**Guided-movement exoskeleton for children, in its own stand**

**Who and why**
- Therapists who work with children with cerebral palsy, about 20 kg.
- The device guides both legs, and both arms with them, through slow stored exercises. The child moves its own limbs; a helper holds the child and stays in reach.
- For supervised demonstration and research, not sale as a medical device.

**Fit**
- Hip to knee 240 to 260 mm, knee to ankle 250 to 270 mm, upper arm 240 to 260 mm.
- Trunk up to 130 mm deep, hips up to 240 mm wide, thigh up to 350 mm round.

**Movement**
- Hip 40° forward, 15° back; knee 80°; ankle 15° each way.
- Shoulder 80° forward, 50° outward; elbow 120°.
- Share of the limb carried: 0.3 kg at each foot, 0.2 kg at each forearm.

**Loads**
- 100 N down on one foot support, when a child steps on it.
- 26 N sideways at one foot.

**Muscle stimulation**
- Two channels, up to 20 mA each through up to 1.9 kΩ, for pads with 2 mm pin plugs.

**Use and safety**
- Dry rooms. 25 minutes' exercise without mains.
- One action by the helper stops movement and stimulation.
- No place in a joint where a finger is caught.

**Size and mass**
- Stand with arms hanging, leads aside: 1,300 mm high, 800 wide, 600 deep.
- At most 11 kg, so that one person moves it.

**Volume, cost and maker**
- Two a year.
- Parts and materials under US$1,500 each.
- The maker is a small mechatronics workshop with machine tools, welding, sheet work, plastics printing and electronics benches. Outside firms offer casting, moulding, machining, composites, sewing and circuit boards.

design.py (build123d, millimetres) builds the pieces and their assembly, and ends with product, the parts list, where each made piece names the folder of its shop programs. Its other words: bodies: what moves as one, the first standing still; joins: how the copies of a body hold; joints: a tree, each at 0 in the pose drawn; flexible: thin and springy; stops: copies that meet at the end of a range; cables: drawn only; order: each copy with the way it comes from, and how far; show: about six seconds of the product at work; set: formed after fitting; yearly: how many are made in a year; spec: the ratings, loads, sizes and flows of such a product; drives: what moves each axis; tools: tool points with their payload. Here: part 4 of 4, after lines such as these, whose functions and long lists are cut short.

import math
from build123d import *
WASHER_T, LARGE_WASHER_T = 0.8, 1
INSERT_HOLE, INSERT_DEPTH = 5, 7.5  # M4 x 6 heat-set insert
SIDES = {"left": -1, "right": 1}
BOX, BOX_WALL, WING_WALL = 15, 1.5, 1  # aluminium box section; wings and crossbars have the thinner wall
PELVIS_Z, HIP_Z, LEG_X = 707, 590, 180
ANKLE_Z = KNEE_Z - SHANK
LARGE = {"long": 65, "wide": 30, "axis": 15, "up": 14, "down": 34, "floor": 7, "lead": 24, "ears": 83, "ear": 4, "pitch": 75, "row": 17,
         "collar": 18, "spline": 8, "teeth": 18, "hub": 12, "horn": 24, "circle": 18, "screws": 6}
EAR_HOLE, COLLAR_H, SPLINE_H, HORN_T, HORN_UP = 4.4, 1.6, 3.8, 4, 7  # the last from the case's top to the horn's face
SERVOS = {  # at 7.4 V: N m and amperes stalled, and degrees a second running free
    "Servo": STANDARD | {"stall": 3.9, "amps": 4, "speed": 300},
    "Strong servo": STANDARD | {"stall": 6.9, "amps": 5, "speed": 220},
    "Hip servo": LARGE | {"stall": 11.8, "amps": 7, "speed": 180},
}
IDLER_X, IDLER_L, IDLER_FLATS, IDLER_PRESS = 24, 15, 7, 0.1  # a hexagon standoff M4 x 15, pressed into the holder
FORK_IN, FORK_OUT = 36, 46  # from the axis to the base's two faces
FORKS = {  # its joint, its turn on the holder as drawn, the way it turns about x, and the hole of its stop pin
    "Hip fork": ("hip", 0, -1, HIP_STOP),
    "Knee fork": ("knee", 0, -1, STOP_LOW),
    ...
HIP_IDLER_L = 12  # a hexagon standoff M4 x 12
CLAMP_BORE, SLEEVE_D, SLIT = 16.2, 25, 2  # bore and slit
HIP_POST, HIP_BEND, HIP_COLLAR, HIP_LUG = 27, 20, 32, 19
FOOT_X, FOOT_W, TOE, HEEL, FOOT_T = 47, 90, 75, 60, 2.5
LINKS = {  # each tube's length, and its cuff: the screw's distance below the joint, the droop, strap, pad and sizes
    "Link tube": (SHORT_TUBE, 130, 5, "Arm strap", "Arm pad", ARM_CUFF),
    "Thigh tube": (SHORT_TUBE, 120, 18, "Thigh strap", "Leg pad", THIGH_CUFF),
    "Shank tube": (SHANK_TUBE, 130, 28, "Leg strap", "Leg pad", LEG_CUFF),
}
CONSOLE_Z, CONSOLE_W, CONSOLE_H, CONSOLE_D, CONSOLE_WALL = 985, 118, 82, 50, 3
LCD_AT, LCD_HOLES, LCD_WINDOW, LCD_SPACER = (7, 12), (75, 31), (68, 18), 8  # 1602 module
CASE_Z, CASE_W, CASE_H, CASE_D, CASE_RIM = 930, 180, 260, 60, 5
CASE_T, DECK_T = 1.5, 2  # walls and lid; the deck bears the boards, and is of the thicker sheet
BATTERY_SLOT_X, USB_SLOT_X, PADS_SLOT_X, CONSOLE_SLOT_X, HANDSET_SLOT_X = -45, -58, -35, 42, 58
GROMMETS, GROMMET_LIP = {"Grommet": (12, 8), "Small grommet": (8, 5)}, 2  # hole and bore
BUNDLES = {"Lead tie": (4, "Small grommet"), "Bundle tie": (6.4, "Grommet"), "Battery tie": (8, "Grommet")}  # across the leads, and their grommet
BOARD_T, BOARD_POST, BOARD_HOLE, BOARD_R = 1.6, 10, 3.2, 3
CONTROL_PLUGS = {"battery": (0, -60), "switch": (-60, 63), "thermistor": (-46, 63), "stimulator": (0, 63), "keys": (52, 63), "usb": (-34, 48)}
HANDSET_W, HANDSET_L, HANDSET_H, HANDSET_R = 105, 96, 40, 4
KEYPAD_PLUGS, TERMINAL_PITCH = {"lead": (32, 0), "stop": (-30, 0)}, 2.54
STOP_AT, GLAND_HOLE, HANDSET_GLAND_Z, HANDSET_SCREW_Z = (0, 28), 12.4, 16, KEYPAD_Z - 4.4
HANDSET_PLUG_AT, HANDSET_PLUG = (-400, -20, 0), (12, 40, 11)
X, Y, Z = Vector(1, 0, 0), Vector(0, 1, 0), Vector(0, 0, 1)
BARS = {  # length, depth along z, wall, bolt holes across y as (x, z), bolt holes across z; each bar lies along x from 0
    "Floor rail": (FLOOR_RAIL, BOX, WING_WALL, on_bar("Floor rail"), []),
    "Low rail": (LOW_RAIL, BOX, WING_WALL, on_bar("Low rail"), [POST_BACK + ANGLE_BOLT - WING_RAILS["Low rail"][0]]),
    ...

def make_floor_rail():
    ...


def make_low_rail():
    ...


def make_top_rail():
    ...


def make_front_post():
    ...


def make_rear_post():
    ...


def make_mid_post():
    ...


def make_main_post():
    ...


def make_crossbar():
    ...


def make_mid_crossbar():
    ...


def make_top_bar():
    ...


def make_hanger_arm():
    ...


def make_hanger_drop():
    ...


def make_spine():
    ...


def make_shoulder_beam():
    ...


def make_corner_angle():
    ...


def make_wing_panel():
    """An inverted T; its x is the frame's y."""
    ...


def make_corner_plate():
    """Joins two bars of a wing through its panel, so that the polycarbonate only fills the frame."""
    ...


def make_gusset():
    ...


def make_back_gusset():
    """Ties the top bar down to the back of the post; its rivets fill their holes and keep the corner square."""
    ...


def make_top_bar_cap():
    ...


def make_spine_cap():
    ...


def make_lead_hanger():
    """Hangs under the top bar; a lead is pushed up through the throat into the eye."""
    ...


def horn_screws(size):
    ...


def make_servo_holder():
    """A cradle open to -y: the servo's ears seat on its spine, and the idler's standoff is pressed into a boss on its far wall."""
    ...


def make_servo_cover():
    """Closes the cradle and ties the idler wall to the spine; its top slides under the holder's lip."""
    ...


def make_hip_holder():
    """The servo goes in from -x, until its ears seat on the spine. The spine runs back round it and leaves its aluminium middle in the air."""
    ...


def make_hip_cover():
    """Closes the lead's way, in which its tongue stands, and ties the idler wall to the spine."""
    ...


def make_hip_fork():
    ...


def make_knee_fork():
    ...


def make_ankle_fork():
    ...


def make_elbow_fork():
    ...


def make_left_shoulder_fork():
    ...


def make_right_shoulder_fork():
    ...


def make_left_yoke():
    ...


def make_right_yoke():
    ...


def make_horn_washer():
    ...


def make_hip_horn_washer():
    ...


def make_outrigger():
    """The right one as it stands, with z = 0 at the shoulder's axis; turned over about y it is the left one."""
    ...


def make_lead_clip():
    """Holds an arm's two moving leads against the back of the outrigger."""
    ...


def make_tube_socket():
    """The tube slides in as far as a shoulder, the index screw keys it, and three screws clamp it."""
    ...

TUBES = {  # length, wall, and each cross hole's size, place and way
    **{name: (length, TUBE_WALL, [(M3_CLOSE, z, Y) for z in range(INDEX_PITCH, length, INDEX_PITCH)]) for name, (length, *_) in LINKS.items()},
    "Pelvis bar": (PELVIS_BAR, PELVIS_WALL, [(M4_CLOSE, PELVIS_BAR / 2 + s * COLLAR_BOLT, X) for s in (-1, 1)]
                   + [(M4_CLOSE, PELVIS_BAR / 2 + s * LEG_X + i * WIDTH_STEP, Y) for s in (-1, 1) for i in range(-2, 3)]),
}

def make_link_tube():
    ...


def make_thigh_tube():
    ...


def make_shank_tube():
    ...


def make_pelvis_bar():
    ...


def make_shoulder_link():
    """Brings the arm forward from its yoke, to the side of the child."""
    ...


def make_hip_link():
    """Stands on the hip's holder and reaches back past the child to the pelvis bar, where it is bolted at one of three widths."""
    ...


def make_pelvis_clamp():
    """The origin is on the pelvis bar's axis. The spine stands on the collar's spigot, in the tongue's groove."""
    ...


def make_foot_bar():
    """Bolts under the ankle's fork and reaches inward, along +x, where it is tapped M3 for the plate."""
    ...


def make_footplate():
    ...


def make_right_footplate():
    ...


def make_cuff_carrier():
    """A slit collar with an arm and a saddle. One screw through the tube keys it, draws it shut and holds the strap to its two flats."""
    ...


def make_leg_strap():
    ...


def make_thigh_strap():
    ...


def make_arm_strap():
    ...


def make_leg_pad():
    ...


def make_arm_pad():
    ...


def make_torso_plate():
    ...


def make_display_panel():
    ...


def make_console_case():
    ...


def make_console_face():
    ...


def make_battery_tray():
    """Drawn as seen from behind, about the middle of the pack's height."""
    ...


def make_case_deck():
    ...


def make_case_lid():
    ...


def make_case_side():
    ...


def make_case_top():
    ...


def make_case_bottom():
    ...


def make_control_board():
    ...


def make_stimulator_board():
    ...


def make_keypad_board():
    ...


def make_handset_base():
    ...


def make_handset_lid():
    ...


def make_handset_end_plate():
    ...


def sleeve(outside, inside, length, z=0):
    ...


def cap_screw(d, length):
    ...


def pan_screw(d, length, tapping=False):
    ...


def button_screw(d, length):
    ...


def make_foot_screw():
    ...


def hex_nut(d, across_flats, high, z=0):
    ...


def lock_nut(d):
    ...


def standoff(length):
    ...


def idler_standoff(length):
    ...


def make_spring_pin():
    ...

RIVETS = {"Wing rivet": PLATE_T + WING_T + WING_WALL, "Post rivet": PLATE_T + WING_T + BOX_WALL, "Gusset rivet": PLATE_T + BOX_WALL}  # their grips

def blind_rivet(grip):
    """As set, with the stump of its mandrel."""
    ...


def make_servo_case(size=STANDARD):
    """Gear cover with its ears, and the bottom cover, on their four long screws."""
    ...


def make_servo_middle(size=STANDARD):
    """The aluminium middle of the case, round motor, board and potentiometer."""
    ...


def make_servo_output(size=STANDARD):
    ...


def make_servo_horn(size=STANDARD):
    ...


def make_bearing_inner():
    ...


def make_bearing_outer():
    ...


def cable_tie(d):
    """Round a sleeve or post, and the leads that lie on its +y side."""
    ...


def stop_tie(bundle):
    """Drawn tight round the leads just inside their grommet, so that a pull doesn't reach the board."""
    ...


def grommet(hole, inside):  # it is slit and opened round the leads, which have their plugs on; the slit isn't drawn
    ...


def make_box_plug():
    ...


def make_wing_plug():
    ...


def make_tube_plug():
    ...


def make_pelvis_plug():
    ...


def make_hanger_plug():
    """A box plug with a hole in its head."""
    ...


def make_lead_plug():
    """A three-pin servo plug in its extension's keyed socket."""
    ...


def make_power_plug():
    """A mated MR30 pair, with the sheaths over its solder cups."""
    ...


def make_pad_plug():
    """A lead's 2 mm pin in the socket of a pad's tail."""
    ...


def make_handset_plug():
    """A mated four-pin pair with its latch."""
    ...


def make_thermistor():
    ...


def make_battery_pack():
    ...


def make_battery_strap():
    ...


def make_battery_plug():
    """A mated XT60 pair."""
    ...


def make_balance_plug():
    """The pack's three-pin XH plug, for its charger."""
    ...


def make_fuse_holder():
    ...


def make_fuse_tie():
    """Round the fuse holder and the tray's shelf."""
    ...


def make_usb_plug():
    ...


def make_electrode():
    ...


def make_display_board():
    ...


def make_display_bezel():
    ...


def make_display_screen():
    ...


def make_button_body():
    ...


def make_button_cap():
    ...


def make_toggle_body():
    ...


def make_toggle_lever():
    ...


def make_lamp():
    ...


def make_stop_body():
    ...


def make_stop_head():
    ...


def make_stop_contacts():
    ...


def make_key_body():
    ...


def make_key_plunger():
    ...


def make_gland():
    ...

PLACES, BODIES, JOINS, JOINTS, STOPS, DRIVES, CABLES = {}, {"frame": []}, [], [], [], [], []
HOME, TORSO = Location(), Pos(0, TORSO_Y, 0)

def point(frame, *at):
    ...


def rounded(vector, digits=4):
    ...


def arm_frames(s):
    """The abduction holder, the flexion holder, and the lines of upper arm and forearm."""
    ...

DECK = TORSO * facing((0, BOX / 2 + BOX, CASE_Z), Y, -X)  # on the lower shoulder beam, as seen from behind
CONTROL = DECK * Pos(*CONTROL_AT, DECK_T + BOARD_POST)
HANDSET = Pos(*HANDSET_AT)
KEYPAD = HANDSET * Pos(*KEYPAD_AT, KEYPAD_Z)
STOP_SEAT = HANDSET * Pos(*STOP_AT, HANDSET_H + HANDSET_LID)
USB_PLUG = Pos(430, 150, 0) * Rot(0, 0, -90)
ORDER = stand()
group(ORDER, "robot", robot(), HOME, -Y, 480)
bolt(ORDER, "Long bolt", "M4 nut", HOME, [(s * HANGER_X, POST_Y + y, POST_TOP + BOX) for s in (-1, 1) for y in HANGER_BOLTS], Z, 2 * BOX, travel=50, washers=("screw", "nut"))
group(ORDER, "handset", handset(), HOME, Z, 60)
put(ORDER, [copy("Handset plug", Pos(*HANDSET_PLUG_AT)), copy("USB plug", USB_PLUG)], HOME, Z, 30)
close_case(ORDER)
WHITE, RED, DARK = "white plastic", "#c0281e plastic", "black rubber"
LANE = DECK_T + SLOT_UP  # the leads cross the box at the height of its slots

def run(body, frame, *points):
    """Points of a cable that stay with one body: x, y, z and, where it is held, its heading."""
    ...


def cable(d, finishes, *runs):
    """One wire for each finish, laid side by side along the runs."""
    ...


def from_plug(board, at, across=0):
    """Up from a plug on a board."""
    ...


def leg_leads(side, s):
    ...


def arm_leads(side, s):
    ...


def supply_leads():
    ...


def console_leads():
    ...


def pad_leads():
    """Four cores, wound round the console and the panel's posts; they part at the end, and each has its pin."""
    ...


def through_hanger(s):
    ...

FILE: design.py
def outside_leads():
    top, usb, end = CASE_H / 2, CONTROL_PLUGS["usb"], HANDSET_PLUG[1] / 2
    side, plug = HANDSET * Pos(HANDSET_W / 2, STOP_AT[1], HANDSET_GLAND_Z), Pos(*HANDSET_PLUG_AT) * Pos(0, 0, HANDSET_PLUG[2] / 2)
    cable(4, [WHITE], from_plug(CONTROL, CONTROL_PLUGS["keys"]), run("frame", DECK, (56, 42, LANE + 2), (HANDSET_SLOT_X, top - 16, LANE, Y), (HANDSET_SLOT_X, top + 14, LANE, Y)), through_hanger(-1),
          run("frame", HOME, (-142, 284, 946), (-266, 278, 877), (-345, 274, 850), (-405, 236, 700), (-410, 130, 200), (-402, 50, 26)), run("frame", plug, (0, end, 0, -Y)))
    cable(4, [WHITE], run("frame", plug, (0, -end, 0, -Y)), run("frame", side, (30, 0, 0, -X), (-11, 0, 0, -X)))
    x, y = KEYPAD_PLUGS["lead"]
    for k in range(4):
        cable(1.2, [WHITE], run("frame", side, (-11, k % 2 * 1.2 - 0.6, k // 2 * 1.2 - 0.6, -X), (-17, -7, 4 + k / 2), (-9, -20, 14 + k / 2)),
              run("frame", KEYPAD, (x + 14 - k, y + (k - 1.5) * TERMINAL_PITCH + 5, BOARD_T + 3), (x + 3, y + (k - 1.5) * TERMINAL_PITCH, BOARD_T + 3, -X)))
    x, y = KEYPAD_PLUGS["stop"]
    for k, (i, j) in enumerate((i, j) for i in (1, -1) for j in (-1, 1)):
        cable(1.2, [RED], run("frame", KEYPAD, (x - 6, y + 2 * k - 3, BOARD_T + 2.4, -X), (x - 15 + k, y + 2 * k + 3, BOARD_T)),
              run("frame", STOP_SEAT, (-40, -8 + 2 * k, -26), (4.4 * i - 8, 6.65 * j + i + 1, -38.5), (4.4 * i, 6.65 * j, -34, Z)))
    cable(4, [DARK], run("frame", CONTROL, (*usb, BOARD_T + 4, -X), (usb[0] - 26, usb[1] + 4, 14)), run("frame", DECK, (USB_SLOT_X - 20, 34, LANE + 11), (USB_SLOT_X - 14, 84, LANE + 9),
          (USB_SLOT_X, top - 9, LANE, Y), (USB_SLOT_X, top + 14, LANE, Y)), through_hanger(1),
          run("frame", HOME, (105, 285, 860), (172, 277, 690), (252, 273, 578), (332, 273, 516), (375, 271, 470), (398, 267, 250), (414, 245, 40)), run("frame", USB_PLUG, (-40, 0, 3), (0, 0, 4, X)))


for side, s in SIDES.items():
    leg_leads(side, s)
    arm_leads(side, s)
supply_leads()
console_leads()
pad_leads()
outside_leads()


def copies(piece, shape):
    return [place * shape for place in PLACES[piece]]


if __name__ == "__main__":
    assembly = Compound(children=[
        *copies("Floor rail", make_floor_rail()),  # Floor rail
        *copies("Low rail", make_low_rail()),  # Low rail
        *copies("Top rail", make_top_rail()),  # Top rail
        *copies("Front post", make_front_post()),  # Front post
        *copies("Rear post", make_rear_post()),  # Rear post
        *copies("Mid post", make_mid_post()),  # Mid post
        *copies("Main post", make_main_post()),  # Main post
        *copies("Crossbar", make_crossbar()),  # Crossbar
        *copies("Mid crossbar", make_mid_crossbar()),  # Mid crossbar
        *copies("Top bar", make_top_bar()),  # Top bar
        *copies("Hanger arm", make_hanger_arm()),  # Hanger arm
        *copies("Hanger drop", make_hanger_drop()),  # Hanger drop
        *copies("Spine", make_spine()),  # Spine
        *copies("Shoulder beam", make_shoulder_beam()),  # Shoulder beam
        *copies("Corner angle", make_corner_angle()),  # Corner angle
        *copies("Wing panel", make_wing_panel()),  # Wing panel
        *copies("Corner plate", make_corner_plate()),  # Corner plate
        *copies("Gusset", make_gusset()),  # Gusset
        *copies("Back gusset", make_back_gusset()),  # Back gusset
        *copies("Top bar cap", make_top_bar_cap()),  # Top bar cap
        *copies("Spine cap", make_spine_cap()),  # Spine cap
        *copies("Lead hanger", make_lead_hanger()),  # Lead hanger
        *copies("Servo holder", make_servo_holder()),  # Servo holder
        *copies("Servo cover", make_servo_cover()),  # Servo cover
        *copies("Hip holder", make_hip_holder()),  # Hip holder
        *copies("Hip cover", make_hip_cover()),  # Hip cover
        *copies("Hip fork", make_hip_fork()),  # Hip fork
        *copies("Knee fork", make_knee_fork()),  # Knee fork
        *copies("Ankle fork", make_ankle_fork()),  # Ankle fork
        *copies("Elbow fork", make_elbow_fork()),  # Elbow fork
        *copies("Left shoulder fork", make_left_shoulder_fork()),  # Left shoulder fork
        *copies("Right shoulder fork", make_right_shoulder_fork()),  # Right shoulder fork

        *copies("Left yoke", make_left_yoke()),  # Left yoke
        *copies("Right yoke", make_right_yoke()),  # Right yoke
        *copies("Horn washer", make_horn_washer()),  # Horn washer
        *copies("Hip horn washer", make_hip_horn_washer()),  # Hip horn washer
        *copies("Outrigger", make_outrigger()),  # Outrigger
        *copies("Lead clip", make_lead_clip()),  # Lead clip
        *copies("Tube socket", make_tube_socket()),  # Tube socket
        *copies("Link tube", make_link_tube()),  # Link tube
        *copies("Thigh tube", make_thigh_tube()),  # Thigh tube
        *copies("Shank tube", make_shank_tube()),  # Shank tube
        *copies("Pelvis bar", make_pelvis_bar()),  # Pelvis bar
        *copies("Shoulder link", make_shoulder_link()),  # Shoulder link
        *copies("Hip link", make_hip_link()),  # Hip link
        *copies("Pelvis clamp", make_pelvis_clamp()),  # Pelvis clamp
        *copies("Foot bar", make_foot_bar()),  # Foot bar
        *copies("Footplate", make_footplate()),  # Footplate
        *copies("Right footplate", make_right_footplate()),  # Right footplate
        *copies("Cuff carrier", make_cuff_carrier()),  # Cuff carrier
        *copies("Leg strap", make_leg_strap()),  # Leg strap
        *copies("Thigh strap", make_thigh_strap()),  # Thigh strap
        *copies("Arm strap", make_arm_strap()),  # Arm strap
        *copies("Leg pad", make_leg_pad()),  # Leg pad
        *copies("Arm pad", make_arm_pad()),  # Arm pad
        *copies("Torso plate", make_torso_plate()),  # Torso plate
        *copies("Display panel", make_display_panel()),  # Display panel
        *copies("Console case", make_console_case()),  # Console case
        *copies("Console face", make_console_face()),  # Console face
        *copies("Battery tray", make_battery_tray()),  # Battery tray
        *copies("Case deck", make_case_deck()),  # Case deck
        *copies("Case lid", make_case_lid()),  # Case lid
        *copies("Case side", make_case_side()),  # Case side
        *copies("Case top", make_case_top()),  # Case top
        *copies("Case bottom", make_case_bottom()),  # Case bottom
        *copies("Control board", make_control_board()),  # Control board
        *copies("Stimulator board", make_stimulator_board()),  # Stimulator board
        *copies("Keypad board", make_keypad_board()),  # Keypad board
        *copies("Handset base", make_handset_base()),  # Handset base
        *copies("Handset lid", make_handset_lid()),  # Handset lid
        *copies("Handset end plate", make_handset_end_plate()),  # Handset end plate
        *copies("Servo case", make_servo_case()),  # Servo case
        *copies("Servo middle", make_servo_middle()),  # Servo middle
        *copies("Servo output", make_servo_output()),  # Servo output
        *copies("Servo horn", make_servo_horn()),  # Servo horn
        *copies("Strong servo case", make_servo_case()),  # Strong servo case
        *copies("Strong servo middle", make_servo_middle()),  # Strong servo middle
        *copies("Strong servo output", make_servo_output()),  # Strong servo output
        *copies("Strong servo horn", make_servo_horn()),  # Strong servo horn
        *copies("Hip servo case", make_servo_case(LARGE)),  # Hip servo case
        *copies("Hip servo middle", make_servo_middle(LARGE)),  # Hip servo middle
        *copies("Hip servo output", make_servo_output(LARGE)),  # Hip servo output
        *copies("Hip servo horn", make_servo_horn(LARGE)),  # Hip servo horn
        *copies("Bearing inner", make_bearing_inner()),  # Bearing inner
        *copies("Bearing outer", make_bearing_outer()),  # Bearing outer
        *copies("Box plug", make_box_plug()),  # Box plug
        *copies("Wing plug", make_wing_plug()),  # Wing plug
        *copies("Tube plug", make_tube_plug()),  # Tube plug
        *copies("Pelvis plug", make_pelvis_plug()),  # Pelvis plug
        *copies("Hanger plug", make_hanger_plug()),  # Hanger plug
        *copies("Lead plug", make_lead_plug()),  # Lead plug
        *copies("Power plug", make_power_plug()),  # Power plug
        *copies("Pad plug", make_pad_plug()),  # Pad plug
        *copies("Handset plug", make_handset_plug()),  # Handset plug
        *copies("Thermistor", make_thermistor()),  # Thermistor
        *copies("Battery pack", make_battery_pack()),  # Battery pack
        *copies("Battery strap", make_battery_strap()),  # Battery strap
        *copies("Battery plug", make_battery_plug()),  # Battery plug
        *copies("Balance plug", make_balance_plug()),  # Balance plug
        *copies("Fuse holder", make_fuse_holder()),  # Fuse holder
        *copies("Fuse tie", make_fuse_tie()),  # Fuse tie
        *copies("USB plug", make_usb_plug()),  # USB plug
        *copies("Electrode", make_electrode()),  # Electrode
        *copies("Display board", make_display_board()),  # Display board
        *copies("Display bezel", make_display_bezel()),  # Display bezel
        *copies("Display screen", make_display_screen()),  # Display screen
        *copies("Button body", make_button_body()),  # Button body
        *copies("Button cap", make_button_cap()),  # Button cap
        *copies("Toggle body", make_toggle_body()),  # Toggle body
        *copies("Toggle lever", make_toggle_lever()),  # Toggle lever
        *copies("Lamp", make_lamp()),  # Lamp
        *copies("Stop body", make_stop_body()),  # Stop body
        *copies("Stop head", make_stop_head()),  # Stop head
        *copies("Stop contacts", make_stop_contacts()),  # Stop contacts
        *copies("Key body", make_key_body()),  # Key body
        *copies("Key plunger", make_key_plunger()),  # Key plunger
        *copies("Gland", make_gland()),  # Gland
        *copies("Cable tie", cable_tie(SLEEVE_D)),  # Cable tie
        *copies("Hip tie", cable_tie(HIP_POST)),  # Hip tie
        *copies("Insert", sleeve(INSERT_HOLE, 4, 6, -6)),  # Insert
        *copies("Idler standoff", idler_standoff(IDLER_L)),  # Idler standoff
        *copies("Hip idler standoff", idler_standoff(HIP_IDLER_L)),  # Hip idler standoff
        *copies("Spring pin", make_spring_pin()),  # Spring pin
        *copies("Wing rivet", blind_rivet(RIVETS["Wing rivet"])),  # Wing rivet
        *copies("Post rivet", blind_rivet(RIVETS["Post rivet"])),  # Post rivet
        *copies("Gusset rivet", blind_rivet(RIVETS["Gusset rivet"])),  # Gusset rivet
        *copies("Display spacer", sleeve(4, 2.2, LCD_SPACER)),  # Display spacer
        *copies("Deck spacer", sleeve(8, 4.2, BOX)),  # Deck spacer
        *copies("Cuff washer", sleeve(9, 3.2, WASHER_T)),  # Cuff washer
        *copies("Washer", sleeve(9, 4.3, WASHER_T)),  # Washer
        *copies("Large washer", sleeve(12, 4.3, LARGE_WASHER_T)),  # Large washer
        *copies("Grommet", grommet(*GROMMETS["Grommet"])),  # Grommet
        *copies("Small grommet", grommet(*GROMMETS["Small grommet"])),  # Small grommet
        *copies("Lead tie", stop_tie(BUNDLES["Lead tie"][0])),  # Lead tie
        *copies("Bundle tie", stop_tie(BUNDLES["Bundle tie"][0])),  # Bundle tie
        *copies("Battery tie", stop_tie(BUNDLES["Battery tie"][0])),  # Battery tie
        *copies("Board post", standoff(BOARD_POST)),  # Board post
        *copies("Panel post", standoff(CONSOLE_D)),  # Panel post
        *copies("Case post", standoff(CASE_D)),  # Case post
        *copies("M4 nut", lock_nut(4)),  # M4 nut
        *copies("Flange nut", lock_nut(4)),  # Flange nut
        *copies("M3 nut", lock_nut(3)),  # M3 nut
        *copies("Clamp nut", lock_nut(3)),  # Clamp nut
        *copies("Display nut", hex_nut(2, 4, 1.6)),  # Display nut
        *copies("Button nut", hex_nut(16, 18, 3)),  # Button nut
        *copies("Toggle nut", hex_nut(6, 8, 2)),  # Toggle nut
        *copies("Gland nut", hex_nut(12, 15, 2.8)),  # Gland nut
        *copies("Stop nut", sleeve(20, 16, 4)),  # Stop nut
        *copies("Frame bolt", pan_screw(4, 25)),  # Frame bolt
        *copies("Angle bolt", pan_screw(4, 30)),  # Angle bolt
        *copies("Long bolt", pan_screw(4, 40)),  # Long bolt
        *copies("Deck bolt", cap_screw(4, 45)),  # Deck bolt
        *copies("Drop screw", cap_screw(4, 65)),  # Drop screw
        *copies("Cross bolt", cap_screw(4, 35)),  # Cross bolt
        *copies("Hanger screw", cap_screw(4, 8)),  # Hanger screw
        *copies("Foot screw", make_foot_screw()),  # Foot screw
        *copies("Sole screw", pan_screw(4, 12)),  # Sole screw
        *copies("Socket screw", cap_screw(4, 12)),  # Socket screw
        *copies("Flange screw", cap_screw(4, 18)),  # Flange screw
        *copies("Shoulder screw", cap_screw(4, 20)),  # Shoulder screw
        *copies("Idler screw", button_screw(4, 12)),  # Idler screw
        *copies("Index screw", button_screw(3, 30)),  # Index screw
        *copies("Clamp screw", cap_screw(3, 18)),  # Clamp screw
        *copies("Pelvis screw", cap_screw(3, 18)),  # Pelvis screw
        *copies("Cuff screw", cap_screw(3, 40)),  # Cuff screw
        *copies("Horn screw", pan_screw(3, 12)),  # Horn screw
        *copies("Horn centre screw", pan_screw(3, 6)),  # Horn centre screw
        *copies("Cover screw", cap_screw(3, 40)),  # Cover screw
        *copies("Board screw", pan_screw(3, 6)),  # Board screw
        *copies("Case screw", pan_screw(3, 8)),  # Case screw
        *copies("Display screw", pan_screw(2, 16)),  # Display screw
        *copies("Ear screw", pan_screw(3.5, 9.5, tapping=True)),  # Ear screw
        *copies("Hip ear screw", pan_screw(3.5, 13, tapping=True)),  # Hip ear screw
        *copies("Hip cover screw", pan_screw(2.9, 9.5, tapping=True)),  # Hip cover screw
        *copies("Tray screw", pan_screw(3.5, 13, tapping=True)),  # Tray screw
        *copies("Clip screw", pan_screw(2.9, 22, tapping=True)),  # Clip screw
        *copies("Face screw", pan_screw(2.9, 9.5, tapping=True)),  # Face screw
        *copies("Handset screw", pan_screw(2.9, 13, tapping=True)),  # Handset screw
    ])


def made(material, finish, *names):
    return {name: {"folder": name.lower().replace(" ", "_"), "material": material, "finish": finish} for name in names}


def screw(size, finish="zinc steel"):
    return {"bought": size, "finish": finish}


def unit(name, material, finish, grams, *threads):
    return {"bought": name, "material": material, "finish": finish, "grams": grams} | ({"threads": list(threads)} if threads else {})


def thread(male, d, pitch, z0, z1, x=0, y=0):
    return {"male": male, "d": d, "pitch": pitch, "from": [x, y, z0], "to": [x, y, z1]}


def post(length, metal, grams):
    ends = [(0, length)] if length <= 10 else [(0, 8), (length, length - 8)]
    return unit(f"{metal} standoff M3 x {length}, tapped at both ends", metal, metal, grams, *[thread(False, 3, 0.5, *end) for end in ends])


def idler_post(length, grams):
    return unit(f"hexagon standoff M4 x {length}, tapped through, 7 across flats, brass", "brass", "nickel plated", grams, thread(False, 4, 0.7, length, 0))


def servo_unit(kind, sold_as, shaft, case, middle, output, horn):
    """A servo's four pieces, with the grams of each."""
    size = SERVOS[kind]
    name = f"{sold_as}, with aluminium middle case and {size['horn']} mm disc horn, 270 deg, 7.4 V, {60 / size['speed']:.2g} s for 60 deg, {size['stall']} N m and {size['amps']} A stalled"
    top, face = size["up"] + COLLAR_H + SPLINE_H, size["up"] + HORN_UP
    return {f"{kind} case": unit(name, "pa6, glass-filled", "black plastic", case),
            f"{kind} middle": unit(name, "aluminium", "#b0262c paint", middle),
            f"{kind} output": unit(name, shaft, shaft, output, thread(False, 3, 0.5, top, top - 5.5)),
            f"{kind} horn": unit(name, "aluminium", "aluminium", horn, *[thread(False, 3, 0.5, face, face - HORN_T, x, y) for x, y in horn_screws(size)])}


def stride(forward, back):
    """One leg swings through while the other trails, and the arms swing against them."""
    return {f"{forward} hip": 35, f"{forward} knee": 60, f"{forward} ankle": 15, f"{back} hip": -10, f"{back} knee": 18, f"{back} ankle": 8,
            f"{back} shoulder flexion": 55, f"{back} elbow": 75, f"{forward} shoulder flexion": 5, f"{forward} elbow": 15, "left shoulder abduction": 8, "right shoulder abduction": 8}


def both(**angles):
    return {f"{side} {name.replace('_', ' ')}": angle for side in SIDES for name, angle in angles.items()}


PAPER = "#c9a26f plastic"  # acrylic, left in its backing paper
BLACK = "blackened steel"
DISPLAY = "character display 1602, yellow-green backlight, with I2C adapter, 80 x 36, 5 V 0.2 W"
BUTTON = "stainless push button M16, short body, momentary, 1 NO, 3 A"
TOGGLE = "miniature toggle switch MTS-102, M6 bush, 3 A"
STOP = "emergency stop switch LA16, M16, 30 mm mushroom, latching, 2 NC, 3 A"
KEY = "tactile switch 12 x 12 x 12, through-hole, 2.6 N"

product = {
    "name": "Rehabilitation exoskeleton for children, in its frame",
    "yearly": 2,
    "pieces": {
        **made("aluminium 6063-T6", "aluminium", *BARS, "Corner angle"),
        **made("aluminium 6063-T6", "black paint", *TUBES),
        **made("aluminium 5052-H32", "#8d9092 paint", "Footplate", "Right footplate"),
        **made("aluminium 5052-H32", "aluminium", "Horn washer", "Hip horn washer", "Back gusset", "Corner plate"),
        **made("aluminium 5052-H32", "black paint", "Foot bar"),
        **made("polycarbonate", "white plastic", "Wing panel", "Torso plate"),  # opal sheet, milled
        **made("acrylic", PAPER, "Gusset", "Display panel", "Case deck", "Case lid", "Case side", "Case top", "Case bottom"),
        **made("acrylic", "black plastic", "Console face"),
        **made("acrylic", "white plastic", "Handset end plate"),
        **made("PETG", "black plastic", "Servo holder", "Servo cover", "Hip holder", "Hip cover", *FORKS, "Outrigger", "Lead clip", "Tube socket", "Shoulder link", "Hip link", "Pelvis clamp",
               "Cuff carrier", "Lead hanger", "Console case", "Battery tray", "Handset base", "Handset lid"),
        **made("PETG", "#d8d8d4 plastic", "Top bar cap", "Spine cap"),
        **made("fabric", "black fabric", "Thigh strap", "Leg strap", "Arm strap"),  # two-sided hook and loop tape
        **made("felt", "black fabric", "Leg pad", "Arm pad"),  # orthopaedic felt
        **made("FR4", "green", "Control board", "Stimulator board", "Keypad board"),
        **servo_unit("Servo", "digital servo 40 x 20, 40 kg cm", "brass", 26, 37.8, 1.2, 3),
        **servo_unit("Strong servo", "brushless digital servo 40 x 20, 70 kg cm, steel gears", "steel", 30, 45, 1.2, 3),
        **servo_unit("Hip servo", "large digital servo 65 x 30 x 48, 120 kg cm, steel gears", "steel", 64, 98, 3, 5),
        "Bearing inner": {"bought": "BEARING 624"},
        "Bearing outer": {"bought": "BEARING 624"},
        "Idler standoff": idler_post(IDLER_L, 4.18),
        "Hip idler standoff": idler_post(HIP_IDLER_L, 3.3),
        "Spring pin": unit("coiled spring pin ISO 8751 5 x 24, light duty, 9 kN", "spring steel", "oiled spring steel", 1.6) | {"flexible": True},
        **{name: unit("open blind rivet ISO 15977 4 x 8, aluminium with steel mandrel", "aluminium AlMg3.5", "aluminium", 0.7) | {"set": True} for name in RIVETS},
        "Deck spacer": unit("aluminium round spacer M4 x 15, plain, outside 8", "aluminium", "plain aluminium", 1.5),
        **{name: unit(f"rubber grommet for a {hole} mm hole, {hole} x {inside}, {CASE_T} mm panel", "rubber", "black rubber", round(hole / 12, 1)) | {"flexible": True} for name, (hole, inside) in GROMMETS.items()},
        **{name: unit(f"cable tie 2.5 x 100, nylon, 80 N, drawn to {bundle} mm", "pa66", "black plastic", 0.2) | {"flexible": True} for name, (bundle, _) in BUNDLES.items()},
        **{name: unit("cable tie 2.5 x 160, nylon, 80 N", "pa66", "black plastic", 0.3) | {"flexible": True} for name in ("Cable tie", "Hip tie", "Fuse tie")},
        "Box plug": unit("ribbed end plug for box section 15 x 15 x 1.5", "ldpe", "#d8d8d4 plastic", 1),
        "Wing plug": unit("ribbed end plug for box section 15 x 15 x 1", "ldpe", "#d8d8d4 plastic", 1),
        "Tube plug": unit("ribbed end plug for round tube 16 x 1", "ldpe", "black plastic", 1),
        "Pelvis plug": unit("ribbed end plug for round tube 16 x 1.5", "ldpe", "black plastic", 1),
        "Hanger plug": unit("ribbed end plug for box section 15 x 15 x 1.5, with a 5 mm hole", "ldpe", "#d8d8d4 plastic", 1),
        "Lead plug": unit("servo plug and socket, 3 pins at 2.54, keyed, 4 A", "pa66", "black plastic", 1),
        "Power plug": unit("MR30 plug and socket, 3 pins at 3.5, keyed, 15 A", "pa66", "black plastic", 3),
        "Pad plug": unit("electrode lead's 2 mm pin, in the pad's moulded socket", "pvc", "white plastic", 1),
        "Handset plug": unit("in-line plug and socket, 4 pins at 4.2, keyed and latched, 5 A", "pa66", "white plastic", 5),
        "Battery pack": unit("lithium polymer pack 2S 7.4 V 5300 mAh 30 C, hard case", "abs", "black plastic", 290),  # the control board protects it
        "Thermistor": unit("film thermistor NTC 10k, 25 x 4, with leads", "polyimide", "#c98a2b plastic", 0.1),
        "Battery strap": unit("hook and loop strap 20 x 200", "fabric", "black fabric", 4) | {"flexible": True},
        "Battery plug": unit("XT60 plug and socket, keyed, 60 A", "pa66", "#d9a520 plastic", 7),
        "Balance plug": unit("XH plug, 3 pins at 2.5, keyed, on the pack's balance lead", "pa66", "black plastic", 0.4),
        "Fuse holder": unit("in-line blade fuse holder with cap, and its 40 A 32 V fuse", "pvc", "black plastic", 14),
        "USB plug": unit("USB-A plug, moulded on its lead, 5 V 0.5 A", "pvc", "black plastic", 8),
        "Electrode": unit("self-adhesive gel electrode 42 x 42, foam-backed, with lead", "foam", "white plastic", 3),
        "Display board": unit(DISPLAY, "glass-filled epoxy board", "green", 14.8),
        "Display bezel": unit(DISPLAY, "mild steel", "black", 8),
        "Display screen": unit(DISPLAY, "glass and acrylic light guide", "#d4f53c plastic", 15.2),
        "Display spacer": unit("round spacer M2 x 8, bore 2.2, outside 4, nylon", "pa6", "natural white nylon", 0.1),
        "Button body": unit(BUTTON, "stainless steel 304", "stainless steel", 13.7, thread(True, 16, 1, 0, -15)),
        "Button cap": unit(BUTTON, "stainless steel 304", BLACK, 2.3),
        "Button nut": unit(BUTTON, "nickel brass", "nickel", 2.4, thread(False, 16, 1, 0, 3)),
        "Toggle body": unit(TOGGLE, "brass", "nickel plated", 3, thread(True, 6, 0.75, 0.5, 9)),
        "Toggle lever": unit(TOGGLE, "brass", "chrome", 0.9),
        "Toggle nut": unit(TOGGLE, "brass", "nickel plated", 0.4, thread(False, 6, 0.75, 0, 2)),
        "Lamp": {"bought": "LED 3", "finish": "red plastic"},
        "Stop body": unit(STOP, "pa6", "yellow plastic", 5, thread(True, 16, 1, -0.5, -9.5)),
        "Stop head": unit(STOP, "pa6", "red plastic", 6),
        "Stop nut": unit(STOP, "pa6", "grey plastic", 1.5, thread(False, 16, 1, 0, 4)),
        "Stop contacts": unit(STOP, "pa6", "grey plastic", 5),
        "Key body": unit(KEY, "pa6", "black plastic", 0.9),
        "Key plunger": unit(KEY, "pom", "grey plastic", 0.4),
        "Gland": {"bought": "GLAND M12", "finish": "white plastic"},
        "Gland nut": unit("hex lock nut M12x1.5, 15 across flats, 2.8 high", "pa6", "white plastic", 0.4, thread(False, 12, 1.5, 0, 2.8)),
        "Board post": post(BOARD_POST, "brass", 1.7),
        "Panel post": post(CONSOLE_D, "aluminium", 2.6),
        "Case post": post(CASE_D, "aluminium", 4),
        "Insert": {"bought": "INSERT M4x6"},
        "Cuff washer": unit("large washer ISO7093 M3, 9 x 0.8", "mild steel", BLACK, 0.35),
        "Large washer": unit("large washer ISO7093 M4, 12 x 1", "mild steel", "zinc steel", 0.77),
        "Washer": screw("ISO7089 M4"),
        # Lock nuts throughout, so that bolts through box section and plastics need only 0.6 N m.
        # Screws that go into a horn, a spline, a standoff, a foot bar or an insert are bought with a nylon locking patch
        "M4 nut": screw("ISO10511 M4"),
        "Flange nut": screw("ISO10511 M4", BLACK),
        "M3 nut": screw("ISO10511 M3"),
        "Clamp nut": screw("ISO10511 M3", BLACK),
        "Display nut": screw("ISO4032 M2"),
        "Frame bolt": screw("ISO7045 M4x25"),
        "Angle bolt": screw("ISO7045 M4x30"),
        "Long bolt": screw("ISO7045 M4x40"),
        "Deck bolt": screw("ISO4762 M4x45"),
        "Drop screw": screw("ISO4762 M4x65"),
        "Cross bolt": screw("ISO4762 M4x35", BLACK),
        "Hanger screw": screw("ISO4762 M4x8", BLACK),
        "Foot screw": screw("ISO10642 M3x8"),
        "Sole screw": screw("ISO7045 M4x12", BLACK),
        "Socket screw": screw("ISO4762 M4x12", BLACK),
        "Flange screw": screw("ISO4762 M4x18", BLACK),
        "Shoulder screw": screw("ISO4762 M4x20", BLACK),
        "Idler screw": screw("ISO7380 M4x12"),
        "Index screw": screw("ISO7380 M3x30", BLACK),
        "Clamp screw": screw("ISO4762 M3x18", BLACK),
        "Pelvis screw": screw("ISO4762 M3x18"),
        "Cuff screw": screw("ISO4762 M3x40", BLACK),
        "Horn screw": screw("ISO7045 M3x12"),
        "Horn centre screw": screw("ISO7045 M3x6"),
        "Cover screw": screw("ISO4762 M3x40"),
        "Board screw": screw("ISO7045 M3x6"),
        "Case screw": screw("ISO7045 M3x8"),
        "Display screw": screw("ISO7045 M2x16"),
        "Ear screw": screw("TAPPING 3.5x9.5", BLACK),
        "Hip ear screw": screw("TAPPING 3.5x13", BLACK),
        "Hip cover screw": screw("TAPPING 2.9x9.5"),
        "Tray screw": screw("TAPPING 3.5x13"),
        "Clip screw": screw("TAPPING 2.9x22"),
        "Face screw": screw("TAPPING 2.9x9.5"),
        "Handset screw": screw("TAPPING 2.9x13"),
    },
    "bodies": BODIES,
    "joins": JOINS,
    "joints": JOINTS,
    "stops": STOPS,
    "drives": DRIVES,
    "tools": [{"on": tube, "at": rounded(point(arm_frames(s)[-1], 0, 0, -LINKS["Link tube"][1])), "payload_kg": 0.2}  # the share of a child's limb that a cuff lifts
              for side, s in SIDES.items() for tube in BODIES[f"{side} forearm"] if tube.startswith("Link tube")]
             + [{"on": plate, "at": [s * (LEG_X - FOOT_X - FOOT_W / 2), 0, ANKLE_Z - FORK_OUT + FOOT_T], "payload_kg": 0.3}
                for side, s in SIDES.items() for plate in BODIES[f"{side} foot"] if plate.startswith(("Footplate", "Right footplate"))],
    # Rails
    #   VBAT, 7.4 V, 60 A with all servos stalled: the pack (160 A at 30 C), 3.3 mm2 leads, XT60 plug, 40 A fuse, J1 of the control board, 4 x 1000 uF.
    #   The pack is unplugged and charged outside, through its XT60 and balance plugs.
    #   SWITCHED1 to 4, 7.4 V, 14 A an arm and 16 A a leg: from VBAT through a 15 A fuse and a 16 A change-over relay, one for each limb. Dropped, it shorts the rail, and the motors brake.
    #   SERVO1 to 12, 7.4 V, 7 A a hip, 5 A a knee or shoulder, 4 A an elbow or ankle: from its limb's rail through a 10 milliohm shunt, one for each servo.
    #   VIN, 7.4 V, 0.6 A: from VBAT through a 1.1 A fuse, the main switch and a cut-off at 6.5 V, to the Nano and the 5 V converter.
    #   +5V, 1 A: the converter; display, current monitors, hand controller and the stimulator's controller.
    #   RUN, 5 V, 0.6 A: from +5V through the hand controller's lead and stop button, to the four relay coils and the stimulator's power stage.
    #   BOOST, 45 V: the stimulator's converter, from RUN through the console's switch; each channel sinks 0 to 20 mA from it, through up to 1.9 kilohms.
    #   A relay on the converter's supply joins BOOST to the bridges. The stop button or the switch drops it: the pads are dead at once, and the level starts again from zero.
    # Motors, sensors and controls
    #   Each servo holds its own driver and potentiometer, and has three wires of 0.34 mm2 (the hips 0.5) to the control board.
    #   Elbows and ankles have 4 A plugs. The others have 10 A VH plugs at the board and 15 A MR30 pairs on the limb, so a weak servo can't be plugged in their place.
    #   Right arm J11 to 13 (D13 to D11), right leg J14 to 16 (D10 to D8), left leg J17 to 19 (D7 to D5), left arm J20 to 22 (D4 to D2).
    #   Abduction servos: their own leads, through the box's upper side grommets. All others: white extensions.
    #   Each servo's current and voltage: a channel of its limb's INA3221, read over I2C. The Nano drops the relays when any one servo takes 3.2 A for 0.1 s,
    #   or over a third of its stall current as the rms of 20 s, and won't start while a rail is live behind a dropped relay.
    #   Stop button, on the hand controller: one NC contact breaks RUN, which A1 reads, and the other the keys' supply. A broken or pulled lead stops too.
    #   Main switch: two red wires to J2. The pack's thermistor: two white wires to J3, read on A6; its voltage on A3.
    #   Hand controller: white four-core lead with an in-line plug to J5, keys read on A2. Laptop: black USB lead to the Nano.
    #   While an exercise runs, the console's buttons are locked: the up and down keys set the stimulator, and the laptop repeats the display.
    #   Display, buttons, stimulator switch and lamp: white ten-core lead to J2 of the stimulator board, which five wires join to J4.
    #   Pads: a white four-core lead with 2 mm pins to J3 of the stimulator board, each pair behind its transformer.
    "cables": CABLES,
    "order": ORDER,
    "show": [
        {"move": stride("left", "right"), "seconds": 1.2},
        {"move": stride("right", "left"), "seconds": 1.5},
        {"move": stride("left", "right"), "seconds": 1.5},
        {"move": both(hip=0, knee=0, ankle=0, shoulder_flexion=30, elbow=100, shoulder_abduction=45), "seconds": 1.4},
        {"move": both(shoulder_flexion=0, elbow=0, shoulder_abduction=0), "seconds": 1.2},
    ],
    "spec": {
        "grams": 8000,
        "volts": 7.4,
        "loads": [
            {"on": "Footplate-1", "newtons": 26, "way": [1, 0, 0]},  # a push from the side, where no servo gives way; under more the frame slides on the floor
            {"on": "Right footplate-1", "newtons": 100, "way": [0, 0, -1]},  # half of a 20 kg child; by then the plate's edge has met the floor, which takes any more
        ],
    },
}
